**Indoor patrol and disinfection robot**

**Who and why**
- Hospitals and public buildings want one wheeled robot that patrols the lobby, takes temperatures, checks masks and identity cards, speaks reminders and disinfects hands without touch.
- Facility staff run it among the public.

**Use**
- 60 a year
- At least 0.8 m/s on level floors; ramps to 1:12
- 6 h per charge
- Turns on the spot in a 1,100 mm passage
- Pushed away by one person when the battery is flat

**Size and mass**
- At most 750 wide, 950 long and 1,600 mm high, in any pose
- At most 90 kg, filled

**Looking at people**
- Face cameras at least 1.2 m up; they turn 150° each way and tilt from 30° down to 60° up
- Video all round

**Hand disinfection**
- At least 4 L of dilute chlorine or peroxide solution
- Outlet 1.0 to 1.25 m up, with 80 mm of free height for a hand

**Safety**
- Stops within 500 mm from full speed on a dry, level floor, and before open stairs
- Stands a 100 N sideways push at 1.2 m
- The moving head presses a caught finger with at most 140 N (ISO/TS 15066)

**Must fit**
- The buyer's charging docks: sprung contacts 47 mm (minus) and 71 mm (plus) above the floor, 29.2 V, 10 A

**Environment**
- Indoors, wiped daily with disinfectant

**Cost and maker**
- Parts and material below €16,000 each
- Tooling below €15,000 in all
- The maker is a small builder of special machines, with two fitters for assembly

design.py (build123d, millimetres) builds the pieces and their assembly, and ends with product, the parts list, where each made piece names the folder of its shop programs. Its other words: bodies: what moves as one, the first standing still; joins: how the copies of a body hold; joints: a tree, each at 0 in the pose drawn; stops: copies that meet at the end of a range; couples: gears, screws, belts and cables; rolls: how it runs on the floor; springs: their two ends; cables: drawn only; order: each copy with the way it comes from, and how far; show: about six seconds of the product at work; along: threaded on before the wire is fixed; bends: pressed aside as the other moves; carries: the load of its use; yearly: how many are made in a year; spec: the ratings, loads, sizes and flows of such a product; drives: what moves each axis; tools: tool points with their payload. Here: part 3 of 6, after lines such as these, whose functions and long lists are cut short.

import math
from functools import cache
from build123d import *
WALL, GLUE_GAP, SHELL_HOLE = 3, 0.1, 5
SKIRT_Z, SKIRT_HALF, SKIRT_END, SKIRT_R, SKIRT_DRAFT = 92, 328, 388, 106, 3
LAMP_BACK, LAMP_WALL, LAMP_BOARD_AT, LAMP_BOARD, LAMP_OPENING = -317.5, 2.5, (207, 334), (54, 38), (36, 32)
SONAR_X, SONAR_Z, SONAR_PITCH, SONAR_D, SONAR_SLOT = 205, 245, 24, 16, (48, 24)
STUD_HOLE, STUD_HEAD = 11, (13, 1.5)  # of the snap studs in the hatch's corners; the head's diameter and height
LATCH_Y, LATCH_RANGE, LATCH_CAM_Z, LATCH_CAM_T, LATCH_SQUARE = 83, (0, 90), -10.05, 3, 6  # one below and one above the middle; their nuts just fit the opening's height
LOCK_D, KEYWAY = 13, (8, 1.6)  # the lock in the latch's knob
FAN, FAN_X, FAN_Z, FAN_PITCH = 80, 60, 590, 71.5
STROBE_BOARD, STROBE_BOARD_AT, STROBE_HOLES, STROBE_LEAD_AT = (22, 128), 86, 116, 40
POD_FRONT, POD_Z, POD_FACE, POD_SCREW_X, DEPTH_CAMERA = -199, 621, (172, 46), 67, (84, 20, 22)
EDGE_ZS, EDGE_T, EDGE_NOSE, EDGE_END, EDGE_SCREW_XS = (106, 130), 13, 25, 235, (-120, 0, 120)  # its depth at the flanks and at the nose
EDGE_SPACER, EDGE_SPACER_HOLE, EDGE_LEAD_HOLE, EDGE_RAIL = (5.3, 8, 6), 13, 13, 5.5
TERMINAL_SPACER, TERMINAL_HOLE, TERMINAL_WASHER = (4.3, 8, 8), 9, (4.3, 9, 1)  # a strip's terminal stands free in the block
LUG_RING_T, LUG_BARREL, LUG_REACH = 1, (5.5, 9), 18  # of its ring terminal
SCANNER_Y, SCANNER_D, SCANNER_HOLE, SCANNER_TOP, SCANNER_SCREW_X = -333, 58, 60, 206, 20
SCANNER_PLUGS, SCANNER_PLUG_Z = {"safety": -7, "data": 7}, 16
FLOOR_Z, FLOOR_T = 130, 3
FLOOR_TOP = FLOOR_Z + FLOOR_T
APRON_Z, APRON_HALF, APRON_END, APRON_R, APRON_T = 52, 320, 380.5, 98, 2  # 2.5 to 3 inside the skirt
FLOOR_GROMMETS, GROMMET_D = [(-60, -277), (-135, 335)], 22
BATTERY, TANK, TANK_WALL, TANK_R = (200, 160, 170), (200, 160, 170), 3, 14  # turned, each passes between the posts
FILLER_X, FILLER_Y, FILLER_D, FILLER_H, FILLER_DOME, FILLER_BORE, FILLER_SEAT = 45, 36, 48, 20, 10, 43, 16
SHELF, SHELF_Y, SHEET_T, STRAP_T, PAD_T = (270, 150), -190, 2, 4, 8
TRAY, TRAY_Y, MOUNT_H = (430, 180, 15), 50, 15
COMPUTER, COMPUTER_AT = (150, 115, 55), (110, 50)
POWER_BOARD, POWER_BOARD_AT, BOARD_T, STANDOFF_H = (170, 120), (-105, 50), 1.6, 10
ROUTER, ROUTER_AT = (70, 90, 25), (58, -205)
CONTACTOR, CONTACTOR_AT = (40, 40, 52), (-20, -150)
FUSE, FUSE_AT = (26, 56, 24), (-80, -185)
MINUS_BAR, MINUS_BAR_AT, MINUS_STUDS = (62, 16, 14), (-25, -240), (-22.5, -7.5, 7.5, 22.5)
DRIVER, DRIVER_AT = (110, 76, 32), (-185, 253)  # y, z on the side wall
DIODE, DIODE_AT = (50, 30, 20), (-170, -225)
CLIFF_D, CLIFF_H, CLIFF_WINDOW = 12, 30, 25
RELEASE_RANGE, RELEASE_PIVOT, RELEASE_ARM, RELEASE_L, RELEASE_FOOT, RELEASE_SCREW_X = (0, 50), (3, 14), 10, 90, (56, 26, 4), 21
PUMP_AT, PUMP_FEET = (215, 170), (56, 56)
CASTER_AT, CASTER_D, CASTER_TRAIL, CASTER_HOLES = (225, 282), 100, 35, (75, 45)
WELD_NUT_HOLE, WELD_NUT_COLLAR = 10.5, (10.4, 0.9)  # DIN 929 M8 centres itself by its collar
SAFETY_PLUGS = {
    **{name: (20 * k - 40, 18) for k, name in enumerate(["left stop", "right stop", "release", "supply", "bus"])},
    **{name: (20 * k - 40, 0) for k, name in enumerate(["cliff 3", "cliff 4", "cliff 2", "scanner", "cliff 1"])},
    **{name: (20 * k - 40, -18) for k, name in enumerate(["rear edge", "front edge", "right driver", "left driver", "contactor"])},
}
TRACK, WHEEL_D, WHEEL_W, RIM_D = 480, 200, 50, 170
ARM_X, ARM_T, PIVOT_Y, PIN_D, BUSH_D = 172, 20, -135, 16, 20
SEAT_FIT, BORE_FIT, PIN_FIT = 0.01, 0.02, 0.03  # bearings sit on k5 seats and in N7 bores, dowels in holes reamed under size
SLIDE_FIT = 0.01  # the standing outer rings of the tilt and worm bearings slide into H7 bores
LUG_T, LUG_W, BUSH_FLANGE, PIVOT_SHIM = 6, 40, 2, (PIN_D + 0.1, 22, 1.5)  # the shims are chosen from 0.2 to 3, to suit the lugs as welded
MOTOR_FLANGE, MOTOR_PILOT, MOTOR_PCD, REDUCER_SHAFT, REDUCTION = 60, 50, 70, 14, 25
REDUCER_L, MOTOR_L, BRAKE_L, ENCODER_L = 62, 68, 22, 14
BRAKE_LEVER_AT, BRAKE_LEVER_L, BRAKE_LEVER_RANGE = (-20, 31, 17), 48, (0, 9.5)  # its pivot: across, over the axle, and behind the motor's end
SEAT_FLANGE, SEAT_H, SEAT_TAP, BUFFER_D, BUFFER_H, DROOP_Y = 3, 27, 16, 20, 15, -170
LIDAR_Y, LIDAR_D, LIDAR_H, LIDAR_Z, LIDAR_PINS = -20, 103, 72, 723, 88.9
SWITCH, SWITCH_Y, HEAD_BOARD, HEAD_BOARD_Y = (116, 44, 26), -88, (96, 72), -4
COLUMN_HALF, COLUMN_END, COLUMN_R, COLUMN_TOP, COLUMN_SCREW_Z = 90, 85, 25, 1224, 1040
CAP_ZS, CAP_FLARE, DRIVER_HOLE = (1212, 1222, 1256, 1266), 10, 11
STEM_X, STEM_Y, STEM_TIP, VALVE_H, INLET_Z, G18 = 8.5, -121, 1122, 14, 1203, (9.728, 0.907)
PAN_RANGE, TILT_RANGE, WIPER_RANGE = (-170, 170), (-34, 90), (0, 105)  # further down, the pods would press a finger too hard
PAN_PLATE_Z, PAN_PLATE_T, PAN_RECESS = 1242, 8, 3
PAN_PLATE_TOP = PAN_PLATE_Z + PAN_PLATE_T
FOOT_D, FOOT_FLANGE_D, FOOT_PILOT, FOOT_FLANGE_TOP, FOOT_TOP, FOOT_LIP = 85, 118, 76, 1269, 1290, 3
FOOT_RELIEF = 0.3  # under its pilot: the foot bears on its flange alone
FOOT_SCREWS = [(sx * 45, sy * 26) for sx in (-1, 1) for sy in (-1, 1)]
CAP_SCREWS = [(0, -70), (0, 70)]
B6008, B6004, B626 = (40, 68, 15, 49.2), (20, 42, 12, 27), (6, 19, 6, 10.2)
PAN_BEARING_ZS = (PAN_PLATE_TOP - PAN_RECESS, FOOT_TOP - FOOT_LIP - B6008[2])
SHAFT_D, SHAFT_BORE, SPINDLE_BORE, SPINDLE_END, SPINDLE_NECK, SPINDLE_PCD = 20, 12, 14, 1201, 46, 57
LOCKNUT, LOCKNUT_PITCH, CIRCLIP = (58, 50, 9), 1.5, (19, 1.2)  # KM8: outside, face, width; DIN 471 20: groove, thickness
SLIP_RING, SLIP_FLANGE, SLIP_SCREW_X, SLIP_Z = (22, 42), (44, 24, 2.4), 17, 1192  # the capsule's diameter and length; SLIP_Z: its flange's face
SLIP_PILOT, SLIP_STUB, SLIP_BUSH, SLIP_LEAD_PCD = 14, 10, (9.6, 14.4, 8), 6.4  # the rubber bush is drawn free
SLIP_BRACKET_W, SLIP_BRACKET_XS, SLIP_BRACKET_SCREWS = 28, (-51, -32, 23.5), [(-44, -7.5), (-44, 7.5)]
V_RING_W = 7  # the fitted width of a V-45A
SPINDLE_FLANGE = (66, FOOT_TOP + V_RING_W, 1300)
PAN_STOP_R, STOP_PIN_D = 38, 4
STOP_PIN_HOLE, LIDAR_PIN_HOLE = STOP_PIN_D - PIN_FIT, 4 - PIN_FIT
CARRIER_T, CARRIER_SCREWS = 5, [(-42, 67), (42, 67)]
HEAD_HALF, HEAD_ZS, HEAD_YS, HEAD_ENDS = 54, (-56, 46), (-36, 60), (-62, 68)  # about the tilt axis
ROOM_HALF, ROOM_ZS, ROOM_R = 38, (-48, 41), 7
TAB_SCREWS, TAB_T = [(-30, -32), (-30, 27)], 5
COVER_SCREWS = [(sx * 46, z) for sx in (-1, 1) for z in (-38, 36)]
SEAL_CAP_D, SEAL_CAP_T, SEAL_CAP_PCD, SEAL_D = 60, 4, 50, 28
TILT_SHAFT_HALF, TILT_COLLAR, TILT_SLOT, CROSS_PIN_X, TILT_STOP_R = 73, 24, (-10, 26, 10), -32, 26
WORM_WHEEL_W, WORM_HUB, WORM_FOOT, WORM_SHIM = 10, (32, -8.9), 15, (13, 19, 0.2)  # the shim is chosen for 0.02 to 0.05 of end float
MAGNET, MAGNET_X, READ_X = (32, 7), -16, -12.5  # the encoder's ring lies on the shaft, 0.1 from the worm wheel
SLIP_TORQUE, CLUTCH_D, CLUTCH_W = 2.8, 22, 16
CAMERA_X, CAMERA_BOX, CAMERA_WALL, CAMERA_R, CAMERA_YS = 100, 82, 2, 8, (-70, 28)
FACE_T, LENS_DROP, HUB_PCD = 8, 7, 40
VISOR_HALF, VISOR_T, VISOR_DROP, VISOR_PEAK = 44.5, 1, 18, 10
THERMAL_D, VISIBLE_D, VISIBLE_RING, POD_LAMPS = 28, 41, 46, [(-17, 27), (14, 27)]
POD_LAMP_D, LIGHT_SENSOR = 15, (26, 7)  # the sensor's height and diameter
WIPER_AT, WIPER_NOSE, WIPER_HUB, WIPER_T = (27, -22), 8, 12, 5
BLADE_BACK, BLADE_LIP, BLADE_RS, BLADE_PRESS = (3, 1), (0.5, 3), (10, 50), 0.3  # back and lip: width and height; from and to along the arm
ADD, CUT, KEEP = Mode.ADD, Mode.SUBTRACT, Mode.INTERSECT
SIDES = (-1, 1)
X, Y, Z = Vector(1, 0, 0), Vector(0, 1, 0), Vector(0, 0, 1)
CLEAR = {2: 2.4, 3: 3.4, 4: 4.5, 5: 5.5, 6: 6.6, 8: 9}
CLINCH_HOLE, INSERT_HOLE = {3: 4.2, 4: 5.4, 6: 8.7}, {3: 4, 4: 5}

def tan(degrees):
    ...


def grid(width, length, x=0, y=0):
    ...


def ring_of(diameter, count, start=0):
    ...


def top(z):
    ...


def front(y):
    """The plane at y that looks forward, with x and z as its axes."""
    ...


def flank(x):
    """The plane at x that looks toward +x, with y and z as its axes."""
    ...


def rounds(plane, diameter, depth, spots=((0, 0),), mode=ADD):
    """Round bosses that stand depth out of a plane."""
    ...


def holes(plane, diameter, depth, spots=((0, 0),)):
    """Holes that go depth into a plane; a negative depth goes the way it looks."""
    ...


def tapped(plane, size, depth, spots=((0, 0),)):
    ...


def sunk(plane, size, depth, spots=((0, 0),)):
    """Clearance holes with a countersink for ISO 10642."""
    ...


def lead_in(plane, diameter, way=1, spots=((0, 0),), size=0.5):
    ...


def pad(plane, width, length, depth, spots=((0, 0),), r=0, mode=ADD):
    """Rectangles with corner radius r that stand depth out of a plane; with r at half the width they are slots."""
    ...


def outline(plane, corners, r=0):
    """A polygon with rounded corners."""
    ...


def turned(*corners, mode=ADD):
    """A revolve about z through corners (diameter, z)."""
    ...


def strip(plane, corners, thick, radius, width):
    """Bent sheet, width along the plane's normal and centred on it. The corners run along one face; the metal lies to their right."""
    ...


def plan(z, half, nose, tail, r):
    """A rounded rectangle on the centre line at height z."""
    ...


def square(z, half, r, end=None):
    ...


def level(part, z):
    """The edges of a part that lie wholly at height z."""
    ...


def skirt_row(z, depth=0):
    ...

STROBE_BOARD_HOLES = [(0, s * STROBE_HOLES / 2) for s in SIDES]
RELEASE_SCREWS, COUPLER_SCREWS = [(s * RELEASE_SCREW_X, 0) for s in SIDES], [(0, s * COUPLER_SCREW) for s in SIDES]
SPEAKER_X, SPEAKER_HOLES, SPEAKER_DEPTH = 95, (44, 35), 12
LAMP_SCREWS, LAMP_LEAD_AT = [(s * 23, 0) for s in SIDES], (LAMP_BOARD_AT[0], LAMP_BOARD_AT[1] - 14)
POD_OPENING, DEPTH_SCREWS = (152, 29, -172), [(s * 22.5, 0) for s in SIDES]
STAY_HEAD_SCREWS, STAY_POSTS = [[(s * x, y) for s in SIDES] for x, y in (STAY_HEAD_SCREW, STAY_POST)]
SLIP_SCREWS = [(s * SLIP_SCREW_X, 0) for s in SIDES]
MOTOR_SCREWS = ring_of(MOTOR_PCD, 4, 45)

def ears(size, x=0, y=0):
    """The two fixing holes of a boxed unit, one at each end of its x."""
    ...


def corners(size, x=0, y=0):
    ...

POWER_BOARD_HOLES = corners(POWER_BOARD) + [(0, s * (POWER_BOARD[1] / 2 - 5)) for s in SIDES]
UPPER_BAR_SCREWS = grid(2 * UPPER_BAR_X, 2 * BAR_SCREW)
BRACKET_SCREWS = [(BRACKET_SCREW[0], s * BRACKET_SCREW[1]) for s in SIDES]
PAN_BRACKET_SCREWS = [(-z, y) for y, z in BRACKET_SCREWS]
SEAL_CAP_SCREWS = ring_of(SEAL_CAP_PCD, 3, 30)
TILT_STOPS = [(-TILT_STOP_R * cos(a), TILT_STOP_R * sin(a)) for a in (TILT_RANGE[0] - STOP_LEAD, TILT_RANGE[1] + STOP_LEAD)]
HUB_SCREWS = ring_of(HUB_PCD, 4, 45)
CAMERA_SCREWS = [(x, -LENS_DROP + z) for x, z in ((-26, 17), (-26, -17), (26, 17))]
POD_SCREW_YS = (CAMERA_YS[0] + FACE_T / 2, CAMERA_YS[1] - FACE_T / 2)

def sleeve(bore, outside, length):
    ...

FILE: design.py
# ---------------------------------------------------------------- pan axis
def make_pan_plate():
    with BuildPart() as plate:
        extrude(square(0, COLUMN_HALF - 5, COLUMN_R - 3, COLUMN_END - 5), PAN_PLATE_T)
        face = top(PAN_PLATE_T)
        holes(face, FOOT_PILOT, PAN_RECESS)
        lead_in(face, FOOT_PILOT)
        holes(face, 61, PAN_PLATE_T)
        holes(face, 6, PAN_PLATE_T, FOOT_SCREWS)
        holes(face, 3, PAN_PLATE_T, CAP_SCREWS + SLIP_BRACKET_SCREWS)
        holes(face, CLEAR[6], PAN_PLATE_T, UPPER_BAR_SCREWS)
        holes(face, 4, PAN_PLATE_T, CARRIER_SCREWS + STAY_POSTS)
    return plate.part


def make_worm_carrier():
    """Its slots set the pan worm's backlash"""
    with BuildPart() as carrier:
        pad(top(0), 100, 38, -CARRIER_T, [(0, 57)], r=6)
        pad(top(0), 5, 6.5, -CARRIER_T, CARRIER_SCREWS, r=3, mode=CUT)
        sunk(top(0), 4, CARRIER_T, PAN_BRACKET_SCREWS)
    return carrier.part


GROOVE_W, GROOVE_DEPTH = STOP_PIN_D + 0.5, 3


def make_pan_housing():
    """The round foot under the head. The head's stop pin runs in the groove on its top."""
    low, seat, pilot = PAN_BEARING_ZS[0] + FOOT_RELIEF, B6008[1] - BORE_FIT, FOOT_PILOT - 0.04
    with BuildPart() as foot:
        turned((seat + 1, low), (pilot - 1, low), (pilot, low + 0.5), (pilot, PAN_PLATE_TOP), (FOOT_FLANGE_D, PAN_PLATE_TOP), (FOOT_FLANGE_D, FOOT_FLANGE_TOP - 1), (FOOT_FLANGE_D - 2, FOOT_FLANGE_TOP),
               (FOOT_D, FOOT_FLANGE_TOP), (FOOT_D, FOOT_TOP - 0.5), (FOOT_D - 1, FOOT_TOP), (SPINDLE_NECK + 1, FOOT_TOP), (SPINDLE_NECK + 1, FOOT_TOP - FOOT_LIP + 1), (61, FOOT_TOP - FOOT_LIP + 1),
               (61, FOOT_TOP - FOOT_LIP), (seat, FOOT_TOP - FOOT_LIP), (seat, low + 0.5))
        holes(top(FOOT_FLANGE_TOP), CLEAR[6], 25, FOOT_SCREWS)
        with BuildSketch(top(FOOT_TOP)):
            SlotArc(CenterArc((0, 0), PAN_STOP_R, 90 + PAN_RANGE[0] + 0.35, PAN_RANGE[1] - PAN_RANGE[0] - 0.7, mode=Mode.PRIVATE), GROOVE_W)
        extrude(amount=-GROOVE_DEPTH, mode=CUT)
    return foot.part


PAN_WHEEL_Z = PAN_PLATE_Z - CARRIER_T - WORM_FOOT
PAN_CLIP_Z, SPINDLE_STEP = PAN_WHEEL_Z + MAGNET_X, PAN_WHEEL_Z + WORM_FOOT
SPINDLE_SEAT, SPINDLE_RELIEF = (PAN_BEARING_ZS[0] + 1.3, FOOT_TOP - FOOT_LIP), (37.7, PAN_BEARING_ZS[0] - 2.2, PAN_BEARING_ZS[0] + 0.3)
SPINDLE_GROOVE = (CIRCLIP[0], PAN_CLIP_Z - CIRCLIP[1] - 0.1, PAN_CLIP_Z)
SPINDLE_MOUTH, SPINDLE_SCREWS = 28, ring_of(SPINDLE_PCD, 4, 45)


def make_pan_spindle():
    """Hollow for the head's leads. The locknut on its M40 x 1.5 thread clamps only the bearings; the worm wheel floats by 0.1 under the thread's end face"""
    flange, neck_top, high = SPINDLE_FLANGE
    seat, d, (low, shoulder), (neck, near, far) = B6008[0] + SEAT_FIT, SHAFT_D - 0.02, SPINDLE_SEAT, SPINDLE_RELIEF
    screw, step, (groove, under_clip, over_clip) = B6008[0] - 0.02, SPINDLE_STEP, SPINDLE_GROOVE
    with BuildPart() as spindle:
        turned((SPINDLE_BORE + 2, SPINDLE_END), (d - 1.6, SPINDLE_END), (d, SPINDLE_END + 0.8), (d, under_clip), (groove, under_clip), (groove, over_clip), (d, over_clip), (d, step),
               (screw - 2, step), (screw, step + 1), (screw, near), (neck, near), (neck, far), (screw, far), (seat, low),
               (seat, shoulder), (SPINDLE_NECK, shoulder), (SPINDLE_NECK, neck_top), (flange - 0.04, neck_top), (flange - 0.04, high - 0.5), (flange - 1, high),
               (SPINDLE_MOUTH + 2, high), (SPINDLE_MOUTH, high - 1), (SPINDLE_MOUTH, high - 30), (SPINDLE_BORE, high - 38), (SPINDLE_BORE, SPINDLE_END + 1))
        sunk(top(neck_top), 3, neck_top - high, SPINDLE_SCREWS)
    return spindle.part


PAN_SPACER_L = PAN_BEARING_ZS[1] - PAN_BEARING_ZS[0] - B6008[2]


def make_pan_inner_spacer():
    return sleeve(B6008[0] + 0.2, 46, PAN_SPACER_L)


def make_pan_outer_spacer():
    return sleeve(61, B6008[1] - 0.2, PAN_SPACER_L)


def make_slip_ring_bracket():
    """It hangs from the pan plate and holds the slip ring under the spindle"""
    (foot, web, end), shelf = SLIP_BRACKET_XS, SLIP_Z + SHEET_T
    with BuildPart() as bracket:
        strip(Plane.XZ, [(foot, PAN_PLATE_Z), (web, PAN_PLATE_Z), (web, shelf), (end, shelf)], SHEET_T, SHEET_T, SLIP_BRACKET_W)
        holes(top(PAN_PLATE_Z), CLEAR[3], SHEET_T, SLIP_BRACKET_SCREWS)
        holes(top(shelf), SLIP_PILOT, SHEET_T)
        holes(top(shelf), CLINCH_HOLE[3], SHEET_T, SLIP_SCREWS)
    return bracket.part


# ---------------------------------------------------------------- head and camera pods; the head's origin is where the axes cross
def head_outline(y, inset=0):
    low, high = HEAD_ZS
    with BuildSketch(front(y)) as sketch:
        with Locations((0, (low + high) / 2)):
            Rectangle(2 * (HEAD_HALF - inset), high - low - 2 * inset)
        fillet(sketch.vertices().group_by(Axis.Y)[0], 16 - inset)
        fillet(sketch.vertices().group_by(Axis.Y)[-1], 10 - inset)
    return sketch.sketch


def make_head_housing():
    (nose, tail), low = HEAD_YS, HEAD_ZS[0]
    with BuildPart() as housing:
        extrude(head_outline(tail), tail - nose)
        pad(front(tail), 2 * ROOM_HALF, ROOM_ZS[1] - ROOM_ZS[0], tail - nose, [(0, sum(ROOM_ZS) / 2)], r=ROOM_R, mode=CUT)
        holes(flank(HEAD_HALF), B6004[1] + SLIDE_FIT, 2 * HEAD_HALF)
        for s in SIDES:
            seat = flank(s * (HEAD_HALF - SEAL_CAP_T))
            holes(flank(s * HEAD_HALF), SEAL_CAP_D, s * SEAL_CAP_T)
            lead_in(seat, B6004[1] + SLIDE_FIT, s)
            tapped(seat, 3, s * 8, SEAL_CAP_SCREWS)
            holes(flank(s * HEAD_HALF), CLEAR[3], s * (HEAD_HALF - ROOM_HALF), TAB_SCREWS)
            holes(flank(s * HEAD_HALF), 6.5, s * 4, TAB_SCREWS)
        holes(flank(-HEAD_HALF + SEAL_CAP_T), STOP_PIN_HOLE, -14, TILT_STOPS)
        holes(flank(HEAD_HALF), CLEAR[4], HEAD_HALF - ROOM_HALF, BRACKET_SCREWS)
        holes(flank(HEAD_HALF), 8, 6, BRACKET_SCREWS)
        tapped(front(tail), 3, -10, COVER_SCREWS)
        holes(top(low), SPINDLE_FLANGE[0], -2)
        holes(top(low), SPINDLE_MOUTH, -10)
        holes(top(low), 3, -10, SPINDLE_SCREWS)
        holes(top(low), STOP_PIN_HOLE, -10, [(0, PAN_STOP_R)])
    return housing.part


def make_head_front():
    """A smooth cover: it is screwed by four tabs, from behind the pods."""
    with BuildPart() as cover:
        extrude(head_outline(HEAD_YS[0]), HEAD_YS[0] - HEAD_ENDS[0])
        fillet(cover.faces().sort_by(Axis.Y)[0].edges(), 8)
        pad(front(HEAD_YS[0]), 2 * ROOM_HALF, ROOM_ZS[1] - ROOM_ZS[0], HEAD_YS[0] - HEAD_ENDS[0] - WALL, [(0, sum(ROOM_ZS) / 2)], r=ROOM_R, mode=CUT)
        for s in SIDES:  # tabs
            pad(flank(s * (ROOM_HALF - 0.1)), 20, 10, -s * TAB_T, [(y - 5, z) for y, z in TAB_SCREWS], r=3)
            pad(flank(s * (ROOM_HALF + 1)), 8, 10, -s * 2, [(HEAD_YS[0] - 5, z) for _, z in TAB_SCREWS])
            holes(flank(s * ROOM_HALF), 4, s * (TAB_T + 1), TAB_SCREWS)
    return cover.part


def make_head_rear():
    with BuildPart() as cover:
        extrude(head_outline(HEAD_ENDS[1]), HEAD_ENDS[1] - HEAD_YS[1])
        fillet(cover.faces().sort_by(Axis.Y)[-1].edges(), 4)
        pad(front(HEAD_YS[1]), 2 * ROOM_HALF, ROOM_ZS[1] - ROOM_ZS[0], -5, [(0, sum(ROOM_ZS) / 2)], r=ROOM_R, mode=CUT)
        holes(front(HEAD_ENDS[1]), CLEAR[3], -10, COVER_SCREWS)
        holes(front(HEAD_ENDS[1]), 6.5, -4, COVER_SCREWS)
    return cover.part


def make_seal_cap():
    """It keeps a tilt bearing in and carries its lip seal."""
    with BuildPart() as cap:
        d = SEAL_CAP_D - 0.1
        turned((36, 0), (d - 1, 0), (d, 0.5), (d, SEAL_CAP_T), (33, SEAL_CAP_T), (33, 2 * SEAL_CAP_T), (SEAL_D + 1, 2 * SEAL_CAP_T), (SEAL_D, 2 * SEAL_CAP_T - 0.5), (SEAL_D, 3.5), (23, 3.5), (23, 1), (36, 1))
        sunk(top(SEAL_CAP_T), 3, SEAL_CAP_T, SEAL_CAP_SCREWS)
    return cap.part


TILT_WHEEL_X, HUB_FLAT = ROOM_HALF - WORM_FOOT, 10
TILT_COLLAR_XS = (-ROOM_HALF, TILT_WHEEL_X + MAGNET_X)


def make_tilt_shaft():
    """Its axis is z, and its -y looks forward. The cables enter by the slot, in spiral wrap"""
    half, d, collar = TILT_SHAFT_HALF, SHAFT_D + SEAT_FIT, TILT_COLLAR_XS
    with BuildPart() as shaft:
        turned((SHAFT_BORE + 2, -half), (d - 2, -half), (d, 1 - half), (d, collar[0]), (TILT_COLLAR, collar[0]), (TILT_COLLAR, collar[1]), (d, collar[1]), (d, half - 1), (d - 2, half),
               (SHAFT_BORE + 2, half), (SHAFT_BORE, half - 1), (SHAFT_BORE, 1 - half))
        pad(front(0), TILT_SLOT[2], TILT_SLOT[1], 15, [(0, TILT_SLOT[0])], r=5, mode=CUT)
        holes(front(0), STOP_PIN_HOLE, -15, [(0, CROSS_PIN_X)])
        pad(front(1 - SHAFT_D / 2), 20, 2 * HUB_FLAT, 3, [(0, s * half) for s in SIDES], mode=CUT)  # flats for the hubs' set screws
    return shaft.part


POD_X = CAMERA_X - CAMERA_BOX / 2
HUB_BORE = TILT_SHAFT_HALF - POD_X
HUB_PILOT, HUB_FLANGE, HUB_D, HUB_WAY, HUB_SET_Z = 26, 6.5, 29, 14, HUB_BORE - 4


def make_pod_hub():
    """Its pilot ends flush with the pod's wall at z = 0"""
    with BuildPart() as hub:
        bore, pilot = SHAFT_D + 0.04, HUB_PILOT - 0.05
        turned((bore + 1, 0), (pilot - 1, 0), (pilot, 0.5), (pilot, CAMERA_WALL), (48, CAMERA_WALL), (48, HUB_FLANGE), (HUB_D, HUB_FLANGE), (HUB_D, HUB_BORE + 1.5), (HUB_D - 1, HUB_BORE + 2),
               (HUB_WAY, HUB_BORE + 2), (HUB_WAY, HUB_BORE), (bore, HUB_BORE), (bore, 0.5))
        holes(top(HUB_FLANGE), 3, 6, HUB_SCREWS)
        holes(front(0), 4, -20, [(0, HUB_SET_Z)])
    return hub.part


def make_pod_tube():
    """The same on both sides: it is turned over for the left."""
    nose, tail = CAMERA_YS
    with BuildPart() as tube:
        pad(front(tail), CAMERA_BOX, CAMERA_BOX, tail - nose, r=CAMERA_R)
        pad(front(tail), CAMERA_BOX - 2 * CAMERA_WALL, CAMERA_BOX - 2 * CAMERA_WALL, tail - nose, r=CAMERA_R - CAMERA_WALL, mode=CUT)
        holes(flank(-CAMERA_BOX / 2), HUB_PILOT, -CAMERA_WALL)
        holes(flank(-CAMERA_BOX / 2), CLEAR[3], -CAMERA_WALL, HUB_SCREWS)
        holes(top(CAMERA_BOX / 2), CLEAR[3], CAMERA_BOX, [(0, y) for y in POD_SCREW_YS])
    return tube.part


FACE_W, WINDOW_DEPTH, POD_END_TAP, POD_BACK_RELIEF = CAMERA_BOX - 2 * CAMERA_WALL - 0.3, 2.6, 7, (56, 5)
POD_END_TAPS = [Plane((0, s * FACE_W / 2, -FACE_T / 2), X, Y * s) for s in SIDES]


def pod_end():
    """A plate that fills one end of a pod; its outer face is z = 0 and its y is up."""
    with BuildPart() as plate:
        pad(top(0), FACE_W, FACE_W, -FACE_T, r=CAMERA_R - CAMERA_WALL)
        for plane in POD_END_TAPS:
            tapped(plane, 3, POD_END_TAP)
    return plate.part


def make_pod_back():
    """A relief across its inside clears the hub's flange"""
    with BuildPart() as plate:
        add(pod_end())
        pad(top(-FACE_T), CAMERA_BOX, *POD_BACK_RELIEF, mode=CUT)
    return plate.part

def pod_face(window):
    with BuildPart() as plate:
        add(pod_end())
        holes(top(0), window, WINDOW_DEPTH, [(0, -LENS_DROP)])
        holes(top(0), min(window, VISIBLE_D) - 4, FACE_T, [(0, -LENS_DROP)])
        tapped(top(-FACE_T), 3, -6, CAMERA_SCREWS)
    return plate.part


def make_thermal_face():
    with BuildPart() as plate:
        add(pod_face(THERMAL_D + 0.4))
        holes(top(0), LIGHT_SENSOR[1], FACE_T, [(0, LIGHT_SENSOR[0])])
    return plate.part


def make_visible_face():
    with BuildPart() as plate:
        add(pod_face(VISIBLE_RING + 0.1))
        holes(top(0), POD_LAMP_D, FACE_T, POD_LAMPS)
        holes(top(0), WIPER_NOSE, FACE_T, [WIPER_AT])
    return plate.part


def make_window_ring():
    return sleeve(VISIBLE_D + 0.4, VISIBLE_RING, WINDOW_DEPTH)


def make_visor():
    (nose, tail), half = CAMERA_YS, VISOR_HALF
    with BuildPart() as visor:
        strip(front((nose - VISOR_PEAK + tail) / 2), [(-half, VISOR_DROP), (-half, half), (half, half), (half, VISOR_DROP)], VISOR_T, 10, tail - nose + VISOR_PEAK)
        holes(top(half), CLEAR[3], VISOR_T, [(0, y) for y in POD_SCREW_YS])
    return visor.part


def make_wiper_arm():
    """Its origin is on the wiper's shaft, clear of the pod's face by the blade's height."""
    with BuildPart() as arm:
        with BuildSketch() as sketch:
            Circle(WIPER_HUB / 2)
            with Locations((0, 27)):
                SlotOverall(54, 6, rotation=90)
            fillet([v for v in sketch.vertices() if 4 < v.Y < 6], 3.5)
        extrude(amount=WIPER_T)
        holes(top(WIPER_T), 3, WIPER_T)
        holes(Plane((0, -WIPER_HUB / 2, WIPER_T / 2), X, -Y), 2, WIPER_HUB / 2)
    return arm.part


BLADE_SECTION = [(s * x / 2, z) for s in SIDES for x, z in [(BLADE_BACK[0], 0), (BLADE_BACK[0], -BLADE_BACK[1]), (BLADE_LIP[0], -BLADE_BACK[1]), (BLADE_LIP[0], -BLADE_BACK[1] - BLADE_LIP[1])][::-s]]


def make_wiper_blade():
    """A squeegee profile, drawn upright and 0.3 into the flush glass. Its thin lip lies over and presses with 0.6 N."""
    with BuildPart() as blade:
        extrude(outline(front(BLADE_RS[1]), BLADE_SECTION), BLADE_RS[1] - BLADE_RS[0])
    return blade.part


# ---------------------------------------------------------------- the maker's boards, bare
def board(size, spots):
    with BuildPart() as laminate:
        pad(top(0), *size, BOARD_T)
        holes(top(BOARD_T), 3.2, BOARD_T, spots)
    return laminate.part


def make_power_board():
    return board(POWER_BOARD, POWER_BOARD_HOLES)


def make_head_board():
    return board(HEAD_BOARD, corners(HEAD_BOARD))


def make_lamp_board():
    return board(LAMP_BOARD, LAMP_SCREWS)


def make_red_board():
    return board(STROBE_BOARD, STROBE_BOARD_HOLES)


def make_blue_board():
    return make_red_board()


# ---------------------------------------------------------------- standard parts
HEADS = {"ISO4762": {2: (3.8, 2), 3: (5.5, 3), 4: (7, 4), 5: (8.5, 5), 6: (10, 6), 8: (13, 8)}, "ISO7380": {3: (5.7, 1.65), 4: (7.6, 2.2), 5: (9.5, 2.75), 6: (10.5, 3.3), 8: (14, 4.4)}}
KEY_SIZE = {2: 1.5, 3: 2, 4: 2.5, 5: 3, 6: 4, 6.35: 4.76, 8: 5}
NUTS, WASHERS = {3: (5.5, 2.4), 4: (7, 3.2), 8: (14, 6.5)}, {4: (4.3, 9, 0.8)}


def hexagon(plane, flats, depth, mode=ADD):
    with BuildSketch(plane) as sketch:
        RegularPolygon(flats / 2, 6, major_radius=False)
    extrude(sketch.sketch, depth, mode=mode)


@cache
def standard(name):
    """A screw, nut, washer, insert or dowel by its standard and size, such as ISO4762 M4x12."""
    kind, size = name.split()
    d, length = ([float(v) for v in size.lstrip("M").split("x")] + [0])[:2]
    tip = [(d, 0.12 * d - length), (0.76 * d, -length), (0, -length)]
    with BuildPart() as part:
        if kind == "ISO4762":
            across, high = HEADS[kind].get(d, (9.5, d))
            turned((0, high), (0.9 * across, high), (across, 0.9 * high), (across, 0), (d, 0), *tip)
            hexagon(top(high), KEY_SIZE[d], -0.55 * high, CUT)
        elif kind == "ISO7380":
            across, high = HEADS[kind][d]
            turned((0, high), (0.45 * across, high), (0.88 * across, 0.45 * high), (across, 0.15 * high), (across, 0), (d, 0), *tip)
            hexagon(top(high), KEY_SIZE[d] * 0.8, -0.6 * high, CUT)
        elif kind == "ISO10642":
            turned((0, 0), (2.24 * d, 0), (d, -0.62 * d), *tip)
            hexagon(top(0), KEY_SIZE[d], -0.4 * d, CUT)
        elif kind == "ISO4026":
            turned((0, 0), (d, 0), *tip)
            hexagon(top(0), d / 2, -0.4 * length, CUT)
        elif kind == "TAPPING":
            turned((0, 2.4), (3.6, 2.4), (5.5, 1.4), (5.5, 0), (d, 0), (d, 2.3 - length), (0.6, -length), (0, -length))
        elif kind in ("ISO4032", "DIN929"):
            hexagon(top(0), *NUTS[d])
            if kind == "DIN929":
                rounds(top(0), WELD_NUT_COLLAR[0], -WELD_NUT_COLLAR[1])
            holes(top(-1), d, -10)
        elif kind == "ISO7089":
            bore, across, high = WASHERS[d]
            turned((bore, 0), (across, 0), (across, high), (bore, high))
        elif kind == "CLINCH":
            across, high = {3: (6.3, 1.5), 4: (7.9, 2), 6: (11, 4)}[d]
            turned((d, -0.9), (CLINCH_HOLE[d], -0.9), (CLINCH_HOLE[d], 0), (across, 0), (across, high), (d, high))
        elif kind == "STANDOFF":
            turned((d, 0), (CLINCH_HOLE[d], 0), (CLINCH_HOLE[d], length), (d, length))
        elif kind == "INSERT":
            turned((d, -length), (d + 1, -length), (d + 1, 0), (d, 0))
        elif kind in ("ISO2338", "ISO8734"):
            turned((0, 0), (0.8 * d, 0), (d, 0.1 * d), (d, length - 0.1 * d), (0.8 * d, length), (0, length))
    return part.part


def ball_track(bearing, play):
    """The raceway in the inner ring, as corners; it holds the rings together."""
    width, inner = bearing[2:]
    lip, floor, low, high = inner + 2 * play, inner + 2 * play - 1, width / 3 + play, 2 * width / 3 - play
    return [(lip, low), (floor, low), (floor, high), (lip, high)]


def inner_ring(bearing):
    bore, _, width, inner = bearing
    with BuildPart() as ring:
        turned((bore, width), (bore, 0), (inner, 0), *ball_track(bearing, 0), (inner, width))
    return ring.part


def outer_ring(bearing):
    """With its balls and seals, which lie back from the faces."""
    _, outside, width, inner = bearing
    land = outside - 0.38 * (outside - inner)
    with BuildPart() as ring:
        turned((inner + 0.1, 0.3), (land, 0.3), (land, 0), (outside, 0), (outside, width), (land, width), (land, width - 0.3), (inner + 0.1, width - 0.3), *ball_track(bearing, 0.05)[::-1])
    return ring.part


def make_key(width, height, length):
    """A parallel key with round ends; it stands on z = 0 and lies along y."""
    with BuildPart() as key:
        pad(top(0), width, length, height, r=width / 2)
    return key.part


def make_pin_clip():
    with BuildPart() as clip:
        turned((12, 0), (23, 0), (23, 1.3), (12, 1.3))
        pad(top(0), 14, 11.9, 1.3, [(7, 0)], mode=CUT)
    return clip.part


def make_pivot_bush():
    with BuildPart() as bush:
        turned((PIN_D, -9), (BUSH_D + 0.05, -9), (BUSH_D + 0.05, 0), (26, 0), (26, BUSH_FLANGE), (PIN_D, BUSH_FLANGE))
    return bush.part


def make_buffer():
    """It hangs under z = 0, with an M6 thread in its steel face."""
    with BuildPart() as buffer:
        turned((6, 0), (BUFFER_D, 0), (BUFFER_D, 1 - BUFFER_H), (BUFFER_D - 2, -BUFFER_H), (0, -BUFFER_H), (0, -10), (6, -10))
    return buffer.part


def make_tray_mount():
    with BuildPart() as mount:
        turned((0, -6), (4, -6), (4, 0), (15, 0), (15, MOUNT_H), (4, MOUNT_H), (4, MOUNT_H - 7), (0, MOUNT_H - 7))
    return mount.part


def bush(hole, wall):
    """A nylon bush that lines a cable's hole; its flange lies on z = 0."""
    with BuildPart() as liner:
        turned((hole - 2, -wall), (hole, -wall), (hole, 0), (hole + 4, 0), (hole + 4, 1.5), (hole - 2, 1.5))
    return liner.part


def make_grommet():
    with BuildPart() as grommet:
        turned((17, -2), (22.5, -2), (24.5, 0), (GROMMET_D, 0), (GROMMET_D, FLOOR_T), (27, FLOOR_T), (27, FLOOR_T + 2), (17, FLOOR_T + 2))
    return grommet.part


def make_blanking_plug():
    with BuildPart() as plug:
        turned((0, 0.8), (12, 0.8), (13, 0), (DRIVER_HOLE, 0), (DRIVER_HOLE, -WALL), (DRIVER_HOLE + 0.6, -WALL), (DRIVER_HOLE - 0.6, -WALL - 2), (DRIVER_HOLE - 2, -WALL - 2), (DRIVER_HOLE - 2, 0), (0, 0))
    return plug.part


def make_locknut():
    """KM8, M40 x 1.5; its bearing face is z = 0."""
    outside, face, width = LOCKNUT
    with BuildPart() as nut:
        turned((B6008[0], 0), (face, 0), (outside, (face - outside) / 2 * tan(30)), (outside, -width), (B6008[0], -width))
        pad(top(0), 6, 6, -width, ring_of(outside + 1, 4), mode=CUT)
    return nut.part


def make_circlip():
    """DIN 471 20; it hangs under z = 0."""
    groove, thick = CIRCLIP
    with BuildPart() as clip:
        rounds(top(0), groove + 4, -thick, [(0.6, 0)])
        pad(top(0), 5, 9, -thick, [(-groove / 2 - 1.5, 0)], r=1.5)
        holes(top(0), groove, thick)
        holes(top(0), 2, thick, [(-groove / 2 - 2, s * 2.6) for s in SIDES])
        pad(top(0), 10, 1.5, -thick, [(-groove / 2, 0)], mode=CUT)
    return clip.part


def make_ring_terminal():
    """Crimped on a charging lead; it lies on z = 0, and its barrel looks to -x."""
    barrel, length = LUG_BARREL
    with BuildPart() as lug:
        rounds(top(0), TERMINAL_WASHER[1], LUG_RING_T)
        pad(top(0), LUG_REACH - length + 1, barrel - 1, LUG_RING_T, [((length - LUG_REACH - 1) / 2, 0)])
        rounds(flank(-LUG_REACH), barrel, length, [(0, barrel / 2 - 0.5)])
        holes(top(LUG_RING_T), TERMINAL_WASHER[0], LUG_RING_T)
    return lug.part


def make_v_ring():
    """V-45A, as fitted."""
    with BuildPart() as seal:
        bore = SPINDLE_NECK - 1  # it is stretched over the spindle
        turned((bore, V_RING_W), (bore, 1.5), (50, 1.5), (55, 0), (56, 0), (56, 0.6), (51, 2.4), (55, 3.6), (55, V_RING_W))
    return seal.part


def make_tolerance_ring():
    return sleeve(SHAFT_D - 0.04, CLUTCH_D + 0.04, CLUTCH_W - 0.5)


# ---------------------------------------------------------------- bought units of the base
def sockets(plane, spots, size=(12, 9), depth=5):
    pad(plane, *size, depth, spots, r=1)


def eared_box(size, thick=3):
    """A case on z = 0 with a fixing ear at each end of its x."""
    pad(top(0), size[0] + 22, 14, thick, r=5)
    holes(top(thick), CLEAR[4], thick, ears(size))
    pad(top(0), *size, r=3)


def make_caster_plate():
    with BuildPart() as plate:
        pad(top(0), CASTER_HOLES[0] + 25, CASTER_HOLES[1] + 25, -3, r=8)
        holes(top(0), CLEAR[8], 3, grid(*CASTER_HOLES))
        turned((0, -3), (62, -3), (62, -9), (14, -9), (14, -18.1), (24, -18.1), (24, -21), (0, -21))
    return plate.part


CASTER_DROP = FLOOR_Z - CASTER_D / 2


def make_caster_fork():
    with BuildPart() as fork:
        turned((14.1, -9.05), (62, -9.05), (62, -18), (14.1, -18))
        for s in SIDES:
            extrude(outline(flank(s * 18), [(-22, -16), (22, -16), (CASTER_TRAIL + 13, -CASTER_DROP - 13), (CASTER_TRAIL - 13, -CASTER_DROP - 13)], 2), s * 3)
        rounds(flank(-24), 10, 48, [(CASTER_TRAIL, -CASTER_DROP)])
    return fork.part


def make_caster_wheel():
    with BuildPart() as wheel:
        r = CASTER_D
        turned((10.1, -17.8), (24, -17.8), (28, -8), (70, -8), (76, -16), (r - 6, -16), (r, -11), (r, 11), (r - 6, 16), (76, 16), (70, 8), (28, 8), (24, 17.8), (10.1, 17.8))
    return wheel.part


def make_tyre():
    with BuildPart() as tyre:
        turned((RIM_D + GLUE_GAP, 0), (WHEEL_D, 0), (WHEEL_D, WHEEL_W), (RIM_D + GLUE_GAP, WHEEL_W))
        fillet([e for e in tyre.edges().filter_by(GeomType.CIRCLE) if e.radius > RIM_D / 2 + 1], 6)
    return tyre.part


# The parts of a gearmotor are drawn from the reducer's face, with z toward the wheel.
MOTOR_Z, BRAKE_Z, ENCODER_Z = -REDUCER_L, -REDUCER_L - MOTOR_L, -REDUCER_L - MOTOR_L - BRAKE_L
BRAKE_SCREWS, ENCODER_SCREWS = ring_of(48, 3, 90), ring_of(38, 2, 90)
CLAMP_AT = (12, MOTOR_Z + 11.5)


def make_reducer_case():
    with BuildPart() as case:
        pad(top(0), MOTOR_FLANGE, MOTOR_FLANGE, -12, r=5)
        pad(top(MOTOR_Z), MOTOR_FLANGE, MOTOR_FLANGE, 12, r=5)
        turned((17.2, 3), (MOTOR_PILOT - 0.03, 3), (MOTOR_PILOT - 0.03, 0), (MOTOR_FLANGE - 1, 0), (MOTOR_FLANGE - 1, MOTOR_Z), (17.2, MOTOR_Z))
        holes(top(0), 17.2, 20)
        holes(top(-16), 44, REDUCER_L)
        holes(top(MOTOR_Z), MOTOR_PILOT, -4)
        holes(top(0), 5, 12, MOTOR_SCREWS)
        holes(top(MOTOR_Z), 4, -12, MOTOR_SCREWS)
        holes(front(0), 8, -MOTOR_FLANGE, [CLAMP_AT])
    return case.part


def make_reducer_output():
    """The planet carrier with its 14 shaft and 5 key."""
    with BuildPart() as output:
        turned((0, 29), (13, 29), (REDUCER_SHAFT, 28.5), (REDUCER_SHAFT, 3.5), (17, 3.5), (17, -16.1), (43.8, -16.1), (43.8, -36), (0, -36))
        pad(flank(5), 4.98, 18, 4, [(0, 15)], r=2.49)
    return output.part


def make_reducer_sun():
    """Its slit hub clamps the motor's shaft."""
    with BuildPart() as sun:
        turned((0, -36.5), (22, -36.5), (22, MOTOR_Z + 17), (38, MOTOR_Z + 17), (38, MOTOR_Z + 6), (REDUCER_SHAFT, MOTOR_Z + 6), (REDUCER_SHAFT, MOTOR_Z + 22), (0, MOTOR_Z + 22))
        pad(top(MOTOR_Z), 20, 1.5, 22, [(10, 0)], mode=CUT)
        holes(front(0), 4, 20, [CLAMP_AT])
        holes(front(0), CLEAR[4], -20, [CLAMP_AT])
        holes(front(-6), 7.5, -14, [CLAMP_AT])
    return sun.part


def make_motor_stator():
    with BuildPart() as stator:
        pad(top(MOTOR_Z), MOTOR_FLANGE, MOTOR_FLANGE, -MOTOR_L, r=5)
        pad(top(MOTOR_Z - 7), 14, 14, 7 - MOTOR_L, grid(53, 53), r=3, mode=CUT)
        rounds(top(MOTOR_Z), MOTOR_PILOT - 0.03, 3)
        holes(top(MOTOR_Z), CLEAR[4], 7, MOTOR_SCREWS)
        turned((0, MOTOR_Z + 3), (14.1, MOTOR_Z + 3), (14.1, MOTOR_Z - 10), (31, MOTOR_Z - 10), (31, BRAKE_Z + 12), (8.1, BRAKE_Z + 12), (8.1, BRAKE_Z), (0, BRAKE_Z), mode=CUT)
        holes(top(BRAKE_Z), 3, -8, BRAKE_SCREWS)
        sockets(front(MOTOR_FLANGE / 2), [(0, MOTOR_Z - 48)], (16, 16), -6)
    return stator.part


def make_motor_rotor():
    with BuildPart() as rotor:
        end = ENCODER_Z - ENCODER_L + 4
        turned((0, MOTOR_Z + 22), (REDUCER_SHAFT, MOTOR_Z + 22), (REDUCER_SHAFT, MOTOR_Z - 10.1), (30, MOTOR_Z - 10.1), (30, BRAKE_Z + 12.1), (8, BRAKE_Z + 12.1), (8, end), (0, end))
    return rotor.part


BRAKE_PIVOT = (*BRAKE_LEVER_AT[:2], BRAKE_Z - BRAKE_LEVER_AT[2])
BRAKE_ANCHOR = (BRAKE_PIVOT[0], BRAKE_PIVOT[1] + BRAKE_LEVER_L, BRAKE_Z - 1)


def make_brake():
    """Spring applied, with a clevis for its release lever and a post for the Bowden cable's sheath."""
    (x, y, z), (_, eye, post) = BRAKE_PIVOT, BRAKE_ANCHOR
    with BuildPart() as brake:
        turned((8.2, BRAKE_Z), (56, BRAKE_Z), (56, BRAKE_Z - 5), (52, BRAKE_Z - 5), (52, BRAKE_Z - 7), (56, BRAKE_Z - 7), (56, ENCODER_Z), (8.2, ENCODER_Z))
        holes(top(ENCODER_Z), CLEAR[3], -BRAKE_L, BRAKE_SCREWS)
        holes(top(ENCODER_Z), 6, -8, BRAKE_SCREWS)
        holes(top(ENCODER_Z), 2, -7, ENCODER_SCREWS)
        sockets(front(24), [(13, BRAKE_Z - 12)], (9, 9), -10)
        pad(top(z - 4), 2, y - 5, 8, [(x + s * 3.1, y / 2 + 7.5) for s in SIDES])
        rounds(flank(x - 3), 3, 6, [(y, z)])
        pad(top(post), 8, eye - 5, -3, [(x, eye / 2 + 7.5)])
        holes(top(post), 2, 3, [(x, eye)])
    return brake.part


def make_brake_lever():
    x, y, z = BRAKE_PIVOT
    with BuildPart() as lever:
        pad(flank(x - 2), BRAKE_LEVER_L + 6, 6, 4, [(y + BRAKE_LEVER_L / 2, z)], r=3)
        holes(flank(x + 2), 3.1, 4, [(y, z)])
    return lever.part


RELEASE_EYES = [(s * 3, -RELEASE_FOOT[1] / 2, RELEASE_PIVOT[1] + RELEASE_ARM) for s in SIDES]


def make_release_base():
    """It holds both Bowden sheaths, the lever's latch and a switch that is open while the brakes are released."""
    width, length, thick = RELEASE_FOOT
    with BuildPart() as base:
        pad(top(0), width, length, thick, r=4)
        holes(top(thick), CLEAR[4], thick, RELEASE_SCREWS)
        pad(top(thick), 3, length, RELEASE_PIVOT[1] + 2, [(s * 7.6, 0) for s in SIDES])
        pad(top(thick), 18.2, 3, RELEASE_EYES[0][2] + 1, [(0, 1.5 - length / 2)])
        holes(front(-length / 2), 2, 3, [(x, z) for x, _, z in RELEASE_EYES])
        rounds(flank(-7), 5, 14, [RELEASE_PIVOT])
        sockets(flank(-9), [(-4, 14)], (9, 8), -5)
    return base.part


def make_release_lever():
    """Pulled toward the hatch, it draws both wires by 8 and latches; its button frees it."""
    y, z = RELEASE_PIVOT
    with BuildPart() as lever:
        pad(flank(-6), 12, RELEASE_L - 20, 12, [(y, z + RELEASE_L / 2 - 16)], r=6)
        rounds(top(z + RELEASE_L - 45), 18, 42, [(0, y)])
        rounds(top(z + RELEASE_L - 3), 9, 3, [(0, y)])
        holes(flank(6), 5.1, 12, [RELEASE_PIVOT])
    return lever.part


def make_encoder():
    with BuildPart() as encoder:
        pad(top(ENCODER_Z), 10, 45, -2, r=5)
        holes(top(ENCODER_Z), CLEAR[2], 2, ENCODER_SCREWS)
        rounds(top(ENCODER_Z), 32, -ENCODER_L)
        holes(top(ENCODER_Z), 8.2, ENCODER_L - 3)
        sockets(front(10), [(-10, ENCODER_Z - 8)], (9, 8), -14)
    return encoder.part


def make_wheel_driver():
    with BuildPart() as driver:
        eared_box(DRIVER)
        pad(top(DRIVER[2]), DRIVER[0], 4, -5, [(0, 9 * k) for k in range(-3, 4)], mode=CUT)
        sockets(front(-DRIVER[1] / 2), [(18 * k, 15) for k in (-1, 0, 1)])
        for s in SIDES:
            sockets(flank(s * DRIVER[0] / 2), [(y, 20) for y in (-28, -16, 10, 22)], (9, 9), 5 * s)
    return driver.part


def make_safety_controller():
    with BuildPart() as controller:
        eared_box(DRIVER)
        sockets(top(DRIVER[2]), SAFETY_PLUGS.values(), depth=3)
    return controller.part


def make_charge_diode():
    with BuildPart() as diode:
        eared_box(DIODE)
        rounds(top(DIODE[2]), 9, 6, [(s * 12, 0) for s in SIDES])
    return diode.part


def make_cliff_sensor():
    """It looks along -z; its flange lies on z = 0."""
    with BuildPart() as sensor:
        turned((0, -3), (9, -3), (9, -4), (CLIFF_D + 4, -4), (CLIFF_D + 4, 0), (CLIFF_D, 0), (CLIFF_D, CLIFF_H - 3), (6, CLIFF_H - 3), (6, CLIFF_H), (0, CLIFF_H))
    return sensor.part


def make_cliff_nut():
    with BuildPart() as nut:
        hexagon(top(0), 17, 4)
        holes(top(4), CLIFF_D, 4)
    return nut.part


def make_hatch_stud():
    """Its head is bonded into the hatch; its hollow shank snaps into the body's wall under z = 0."""
    head, high = STUD_HEAD
    with BuildPart() as stud:
        turned((0, high), (head, high), (head, 0), (STUD_HOLE, 0), (STUD_HOLE, -WALL), (STUD_HOLE + 0.6, -WALL), (STUD_HOLE - 0.6, -WALL - 2), (STUD_HOLE - 2, -WALL - 2), (STUD_HOLE - 2, 0), (0, 0))
    return stud.part


def make_latch_body():
    """For a 22 hole; the hatch's outside is z = 0."""
    with BuildPart() as body:
        turned((10.1, 4), (28, 4), (29, 0), (22, 0), (22, -10), (10.1, -10))
    return body.part


def make_latch_knob():
    """It turns only with the operator's key in its lock."""
    with BuildPart() as knob:
        turned((0, 22), (LOCK_D, 22), (LOCK_D, 21), (18, 21), (22, 7), (22, 4.05), (10, 4.05), (10, LATCH_CAM_Z), (0, LATCH_CAM_Z))
        pad(top(7), 36, 7, 13, r=3)
        pad(top(22), *KEYWAY, -18, mode=CUT)
        pad(top(LATCH_CAM_Z), LATCH_SQUARE, LATCH_SQUARE, 0.2 - LATCH_CAM_T)
        holes(top(LATCH_CAM_Z - LATCH_CAM_T), 4, -11)
    return knob.part


def make_latch_cam():
    """Its cranked tongue draws the hatch shut from behind the body's wall; its edges lead it on."""
    high, low, grip = LATCH_CAM_Z, LATCH_CAM_Z - LATCH_CAM_T, -2 * WALL
    with BuildPart() as cam:
        extrude(outline(Plane.XZ, [(-8, low), (19, low), (19, grip - LATCH_CAM_T), (33, grip - LATCH_CAM_T), (33, grip), (16, grip), (16, high), (-8, high)]), 8, both=True)
        chamfer(cam.faces().sort_by(Axis.Z)[-1].edges().filter_by(Axis.X), 1.5)
        pad(top(high), LATCH_SQUARE + 0.1, LATCH_SQUARE + 0.1, -LATCH_CAM_T, mode=CUT)
    return cam.part


def make_battery():
    with BuildPart() as battery:
        pad(top(0), *BATTERY)
        fillet(battery.edges(), 5)
        sockets(top(BATTERY[2]), [(x, 69) for x in (-60, -30, 30)], (18, 12), 8)
    return battery.part


def make_computer():
    width, length, height = COMPUTER
    with BuildPart() as computer:
        pad(top(0), width + 24, 96, 2, r=5)
        holes(top(2), CLEAR[4], 2, grid(width + 12, 80))
        pad(top(0), *COMPUTER, r=4)
        pad(top(height), 5, length, -10, [(10 * k, 0) for k in range(-6, 7)], mode=CUT)
        for s in SIDES:
            sockets(front(s * length / 2), [(17 * k - 8.5, 32) for k in range(-3, 5)], depth=-3 * s)
    return computer.part


def make_router():
    """Its aerials are printed inside the lid."""
    with BuildPart() as router:
        eared_box(ROUTER)
        sockets(front(ROUTER[1] / 2), [(s * 15, 14) for s in SIDES], depth=-3)
    return router.part


def make_contactor():
    with BuildPart() as contactor:
        eared_box((*CONTACTOR[:2], 6))
        rounds(top(6), 39, CONTACTOR[2] - 6)
        rounds(top(CONTACTOR[2]), 12, 8, [(s * 10, 0) for s in SIDES])
        sockets(front(19), [(0, 22)], (9, 9), -6)
    return contactor.part


def make_fuse_holder():
    with BuildPart() as holder:
        eared_box(FUSE)
        for s in SIDES:
            sockets(front(s * FUSE[1] / 2), [(0, 13)], (12, 12), -4 * s)
    return holder.part


def make_minus_bar():
    with BuildPart() as bar:
        eared_box(MINUS_BAR)
        rounds(top(MINUS_BAR[2]), 9, 8, [(x, 0) for x in MINUS_STUDS])
    return bar.part


def make_panel_switch(knob):
    """For a 22 hole in a 3 wall whose face is z = 0; knob is a mushroom head or a turning bar."""
    with BuildPart() as switch:
        turned((0, 5), (28, 5), (29, 0), (22, 0), (22, -14), (20, -14), (20, -40), (0, -40))
        if knob == "mushroom":
            turned((0, 5), (17, 5), (17, 8), (25, 8), (25, 15), (19, 18), (0, 18.5))
        else:
            pad(top(5), 26, 8, 12, r=3)
    return switch.part


def make_fan():
    with BuildPart() as fan:
        pad(top(0), FAN, FAN, -25, r=5)
        holes(top(0), 76, 25)
        holes(top(0), CLEAR[4], 25, grid(FAN_PITCH, FAN_PITCH))
        rounds(top(-2), 32, -23)
        pad(top(-22), 78, 5, -3)
        with Locations(*[Rot(0, 0, 360 * k / 7) * Pos(25, 0, -11) * Rot(35, 0, 0) for k in range(7)]):
            Box(22, 22, 1.2)
    return fan.part


def make_speaker():
    with BuildPart() as speaker:
        pad(top(0), SPEAKER_HOLES[0] + 9, SPEAKER_HOLES[1] + 9, -2, r=5)
        turned((0, -2), (42, -2), (26, -11), (26, -19), (0, -19))
        turned((0, 0), (38, 0), (14, -6), (0, -5), mode=CUT)
        holes(top(0), 3.2, 2, grid(*SPEAKER_HOLES))
    return speaker.part


def make_sonar():
    with BuildPart() as sonar:
        turned((0, 0.5), (SONAR_D - 1.5, 0.5), (SONAR_D, -0.2), (SONAR_D, -20), (8, -20), (8, -24), (0, -24))
    return sonar.part


def make_low_scanner():
    high = SCANNER_TOP - FLOOR_TOP
    with BuildPart() as scanner:
        turned((0, 0), (SCANNER_D, 0), (SCANNER_D, 44), (SCANNER_D - 4, 46), (SCANNER_D - 8, high - 4), (SCANNER_D - 14, high), (0, high))
        holes(top(0), 3, -8, [(s * SCANNER_SCREW_X, 0) for s in SIDES])
        sockets(front(SCANNER_D / 2 - 5), [(x, SCANNER_PLUG_Z) for x in SCANNER_PLUGS.values()], depth=-9)
    return scanner.part


def make_depth_camera():
    width, height, length = DEPTH_CAMERA
    with BuildPart() as camera:
        pad(top(0), width, height, -length, r=height)
        pad(top(0), width - 5, height - 5, -1, r=height, mode=CUT)
        holes(top(-length), 3, -6, DEPTH_SCREWS)
    return camera.part


def make_depth_glass():
    with BuildPart() as glass:
        pad(top(0), DEPTH_CAMERA[0] - 5, DEPTH_CAMERA[1] - 5, -1, r=DEPTH_CAMERA[1])
        holes(top(0), 8, 0.5, [(x, 0) for x in (-31, -14, 2, 18)])
    return glass.part


def make_bumper_edge():
    """A switching bumper of foam on an aluminium rail, supplied curved to the skirt. At the nose it trips after 3 and gives 18 before its rail bears."""
    low, high = EDGE_ZS
    _, half, nose, tail, r = skirt_row(low, 1 - EDGE_T)
    with BuildPart() as edge:
        extrude(plan(low, half, nose + EDGE_T - EDGE_NOSE, tail, r), high - low)
        fillet(level(edge, high) + level(edge, low), 5)
        loft([plan(*skirt_row(z, -0.03)) for z in EDGE_ZS], ruled=True, mode=CUT)
        split(bisect_by=front(-EDGE_END))
        spots = [(x, (low + high) / 2) for x in EDGE_SCREW_XS]
        holes(front(-SKIRT_END + 3), 5, -3 - EDGE_RAIL, spots)
        holes(front(-APRON_END), EDGE_SPACER[1] + 0.5, -EDGE_SPACER[2], spots)
    return edge.part


def plug_cap():
    """A hollow rubber plug; z = 0 is the top of its neck. Only its two thin ribs, 0.4 over the bore, grip: about 30 N pull it."""
    shank, rib = FILLER_BORE - 1, FILLER_BORE + 0.4
    ribs = [corner for z in (-4, -9) for corner in ((shank, z + 1), (rib, z + 0.3), (rib, z - 0.3), (shank, z - 1))]
    turned((0, 5), (54, 5), (56, 4), (56, 0), (shank, 0), *ribs, (shank, -12), (shank - 2, -14), (shank - 6, -14), (shank - 6, 0), (0, 0))


def make_filler_cap():
    with BuildPart() as cap:
        plug_cap()
        pad(top(5), 36, 6, 24, r=2)  # pull tab, with a hole for a finger
        holes(front(-3), 16, 6, [(0, 17)])
    return cap.part


def make_suction_lance():
    """A plug cap with its suction pipe and float switch; it stays in while the tank is filled."""
    depth = TANK[2] + FILLER_H - 8
    with BuildPart() as lance:
        plug_cap()
        turned((0, 20), (9, 20), (9, 5), (8, 5), (8, 20 - depth), (16, 20 - depth), (16, -depth), (0, -depth))
        holes(top(20), 4, depth + 20)
        rounds(top(0), 6, -140, [(11, 0)])
        rounds(top(-120), 12, -16, [(11, 0)])
        rounds(top(5), 8, 10, [(16, 0)])
    return lance.part


PUMP_PORT = (38, 30)  # x of both ports and z of the inlet


def make_pump():
    """A diaphragm pump on rubber feet: its inlet looks to +y and its outlet up."""
    x, z = PUMP_PORT
    with BuildPart() as pump:
        pad(top(0), PUMP_FEET[0] + 12, PUMP_FEET[1] + 12, 5, r=6)
        holes(top(5), CLEAR[4], 5, grid(*PUMP_FEET))
        pad(top(5), 60, 24, 10)
        rounds(flank(-45), 38, 65, [(0, z)])
        pad(flank(20), 44, 44, 34, [(0, z)], r=8)
        rounds(top(z + 22), 10, 12, [(x, 0)])
        holes(top(z + 34), 4, 20, [(x, 0)])
        holes(front(22), G18[0], -9, [(x, z)])
    return pump.part


def make_filter():
    with BuildPart() as strainer:
        turned((4, -7), (G18[0], -7), (G18[0], 0), (22, 0), (22, 26), (10, 29), (10, 38), (4, 38))
    return strainer.part


# ---------------------------------------------------------------- bought units of the tower and head
LIDAR_BANDS = (12, 52)


def make_lidar_base():
    with BuildPart() as base:
        turned((0, 0), (LIDAR_D, 0), (LIDAR_D, LIDAR_BANDS[0] - 2), (LIDAR_D - 3, LIDAR_BANDS[0]), (0, LIDAR_BANDS[0]))
        holes(top(0), 6.35, -9)  # 1/4-20 UNC
        holes(top(0), 4.05, -7, ring_of(LIDAR_PINS, 2))
    return base.part


def make_lidar_window():
    with BuildPart() as window:
        rounds(top(LIDAR_BANDS[0]), LIDAR_D - 3, LIDAR_BANDS[1] - LIDAR_BANDS[0])
    return window.part


def make_lidar_cap():
    with BuildPart() as cap:
        rounds(top(LIDAR_BANDS[1]), LIDAR_D - 1, LIDAR_H - LIDAR_BANDS[1])
        fillet(level(cap, LIDAR_H), 6)
    return cap.part
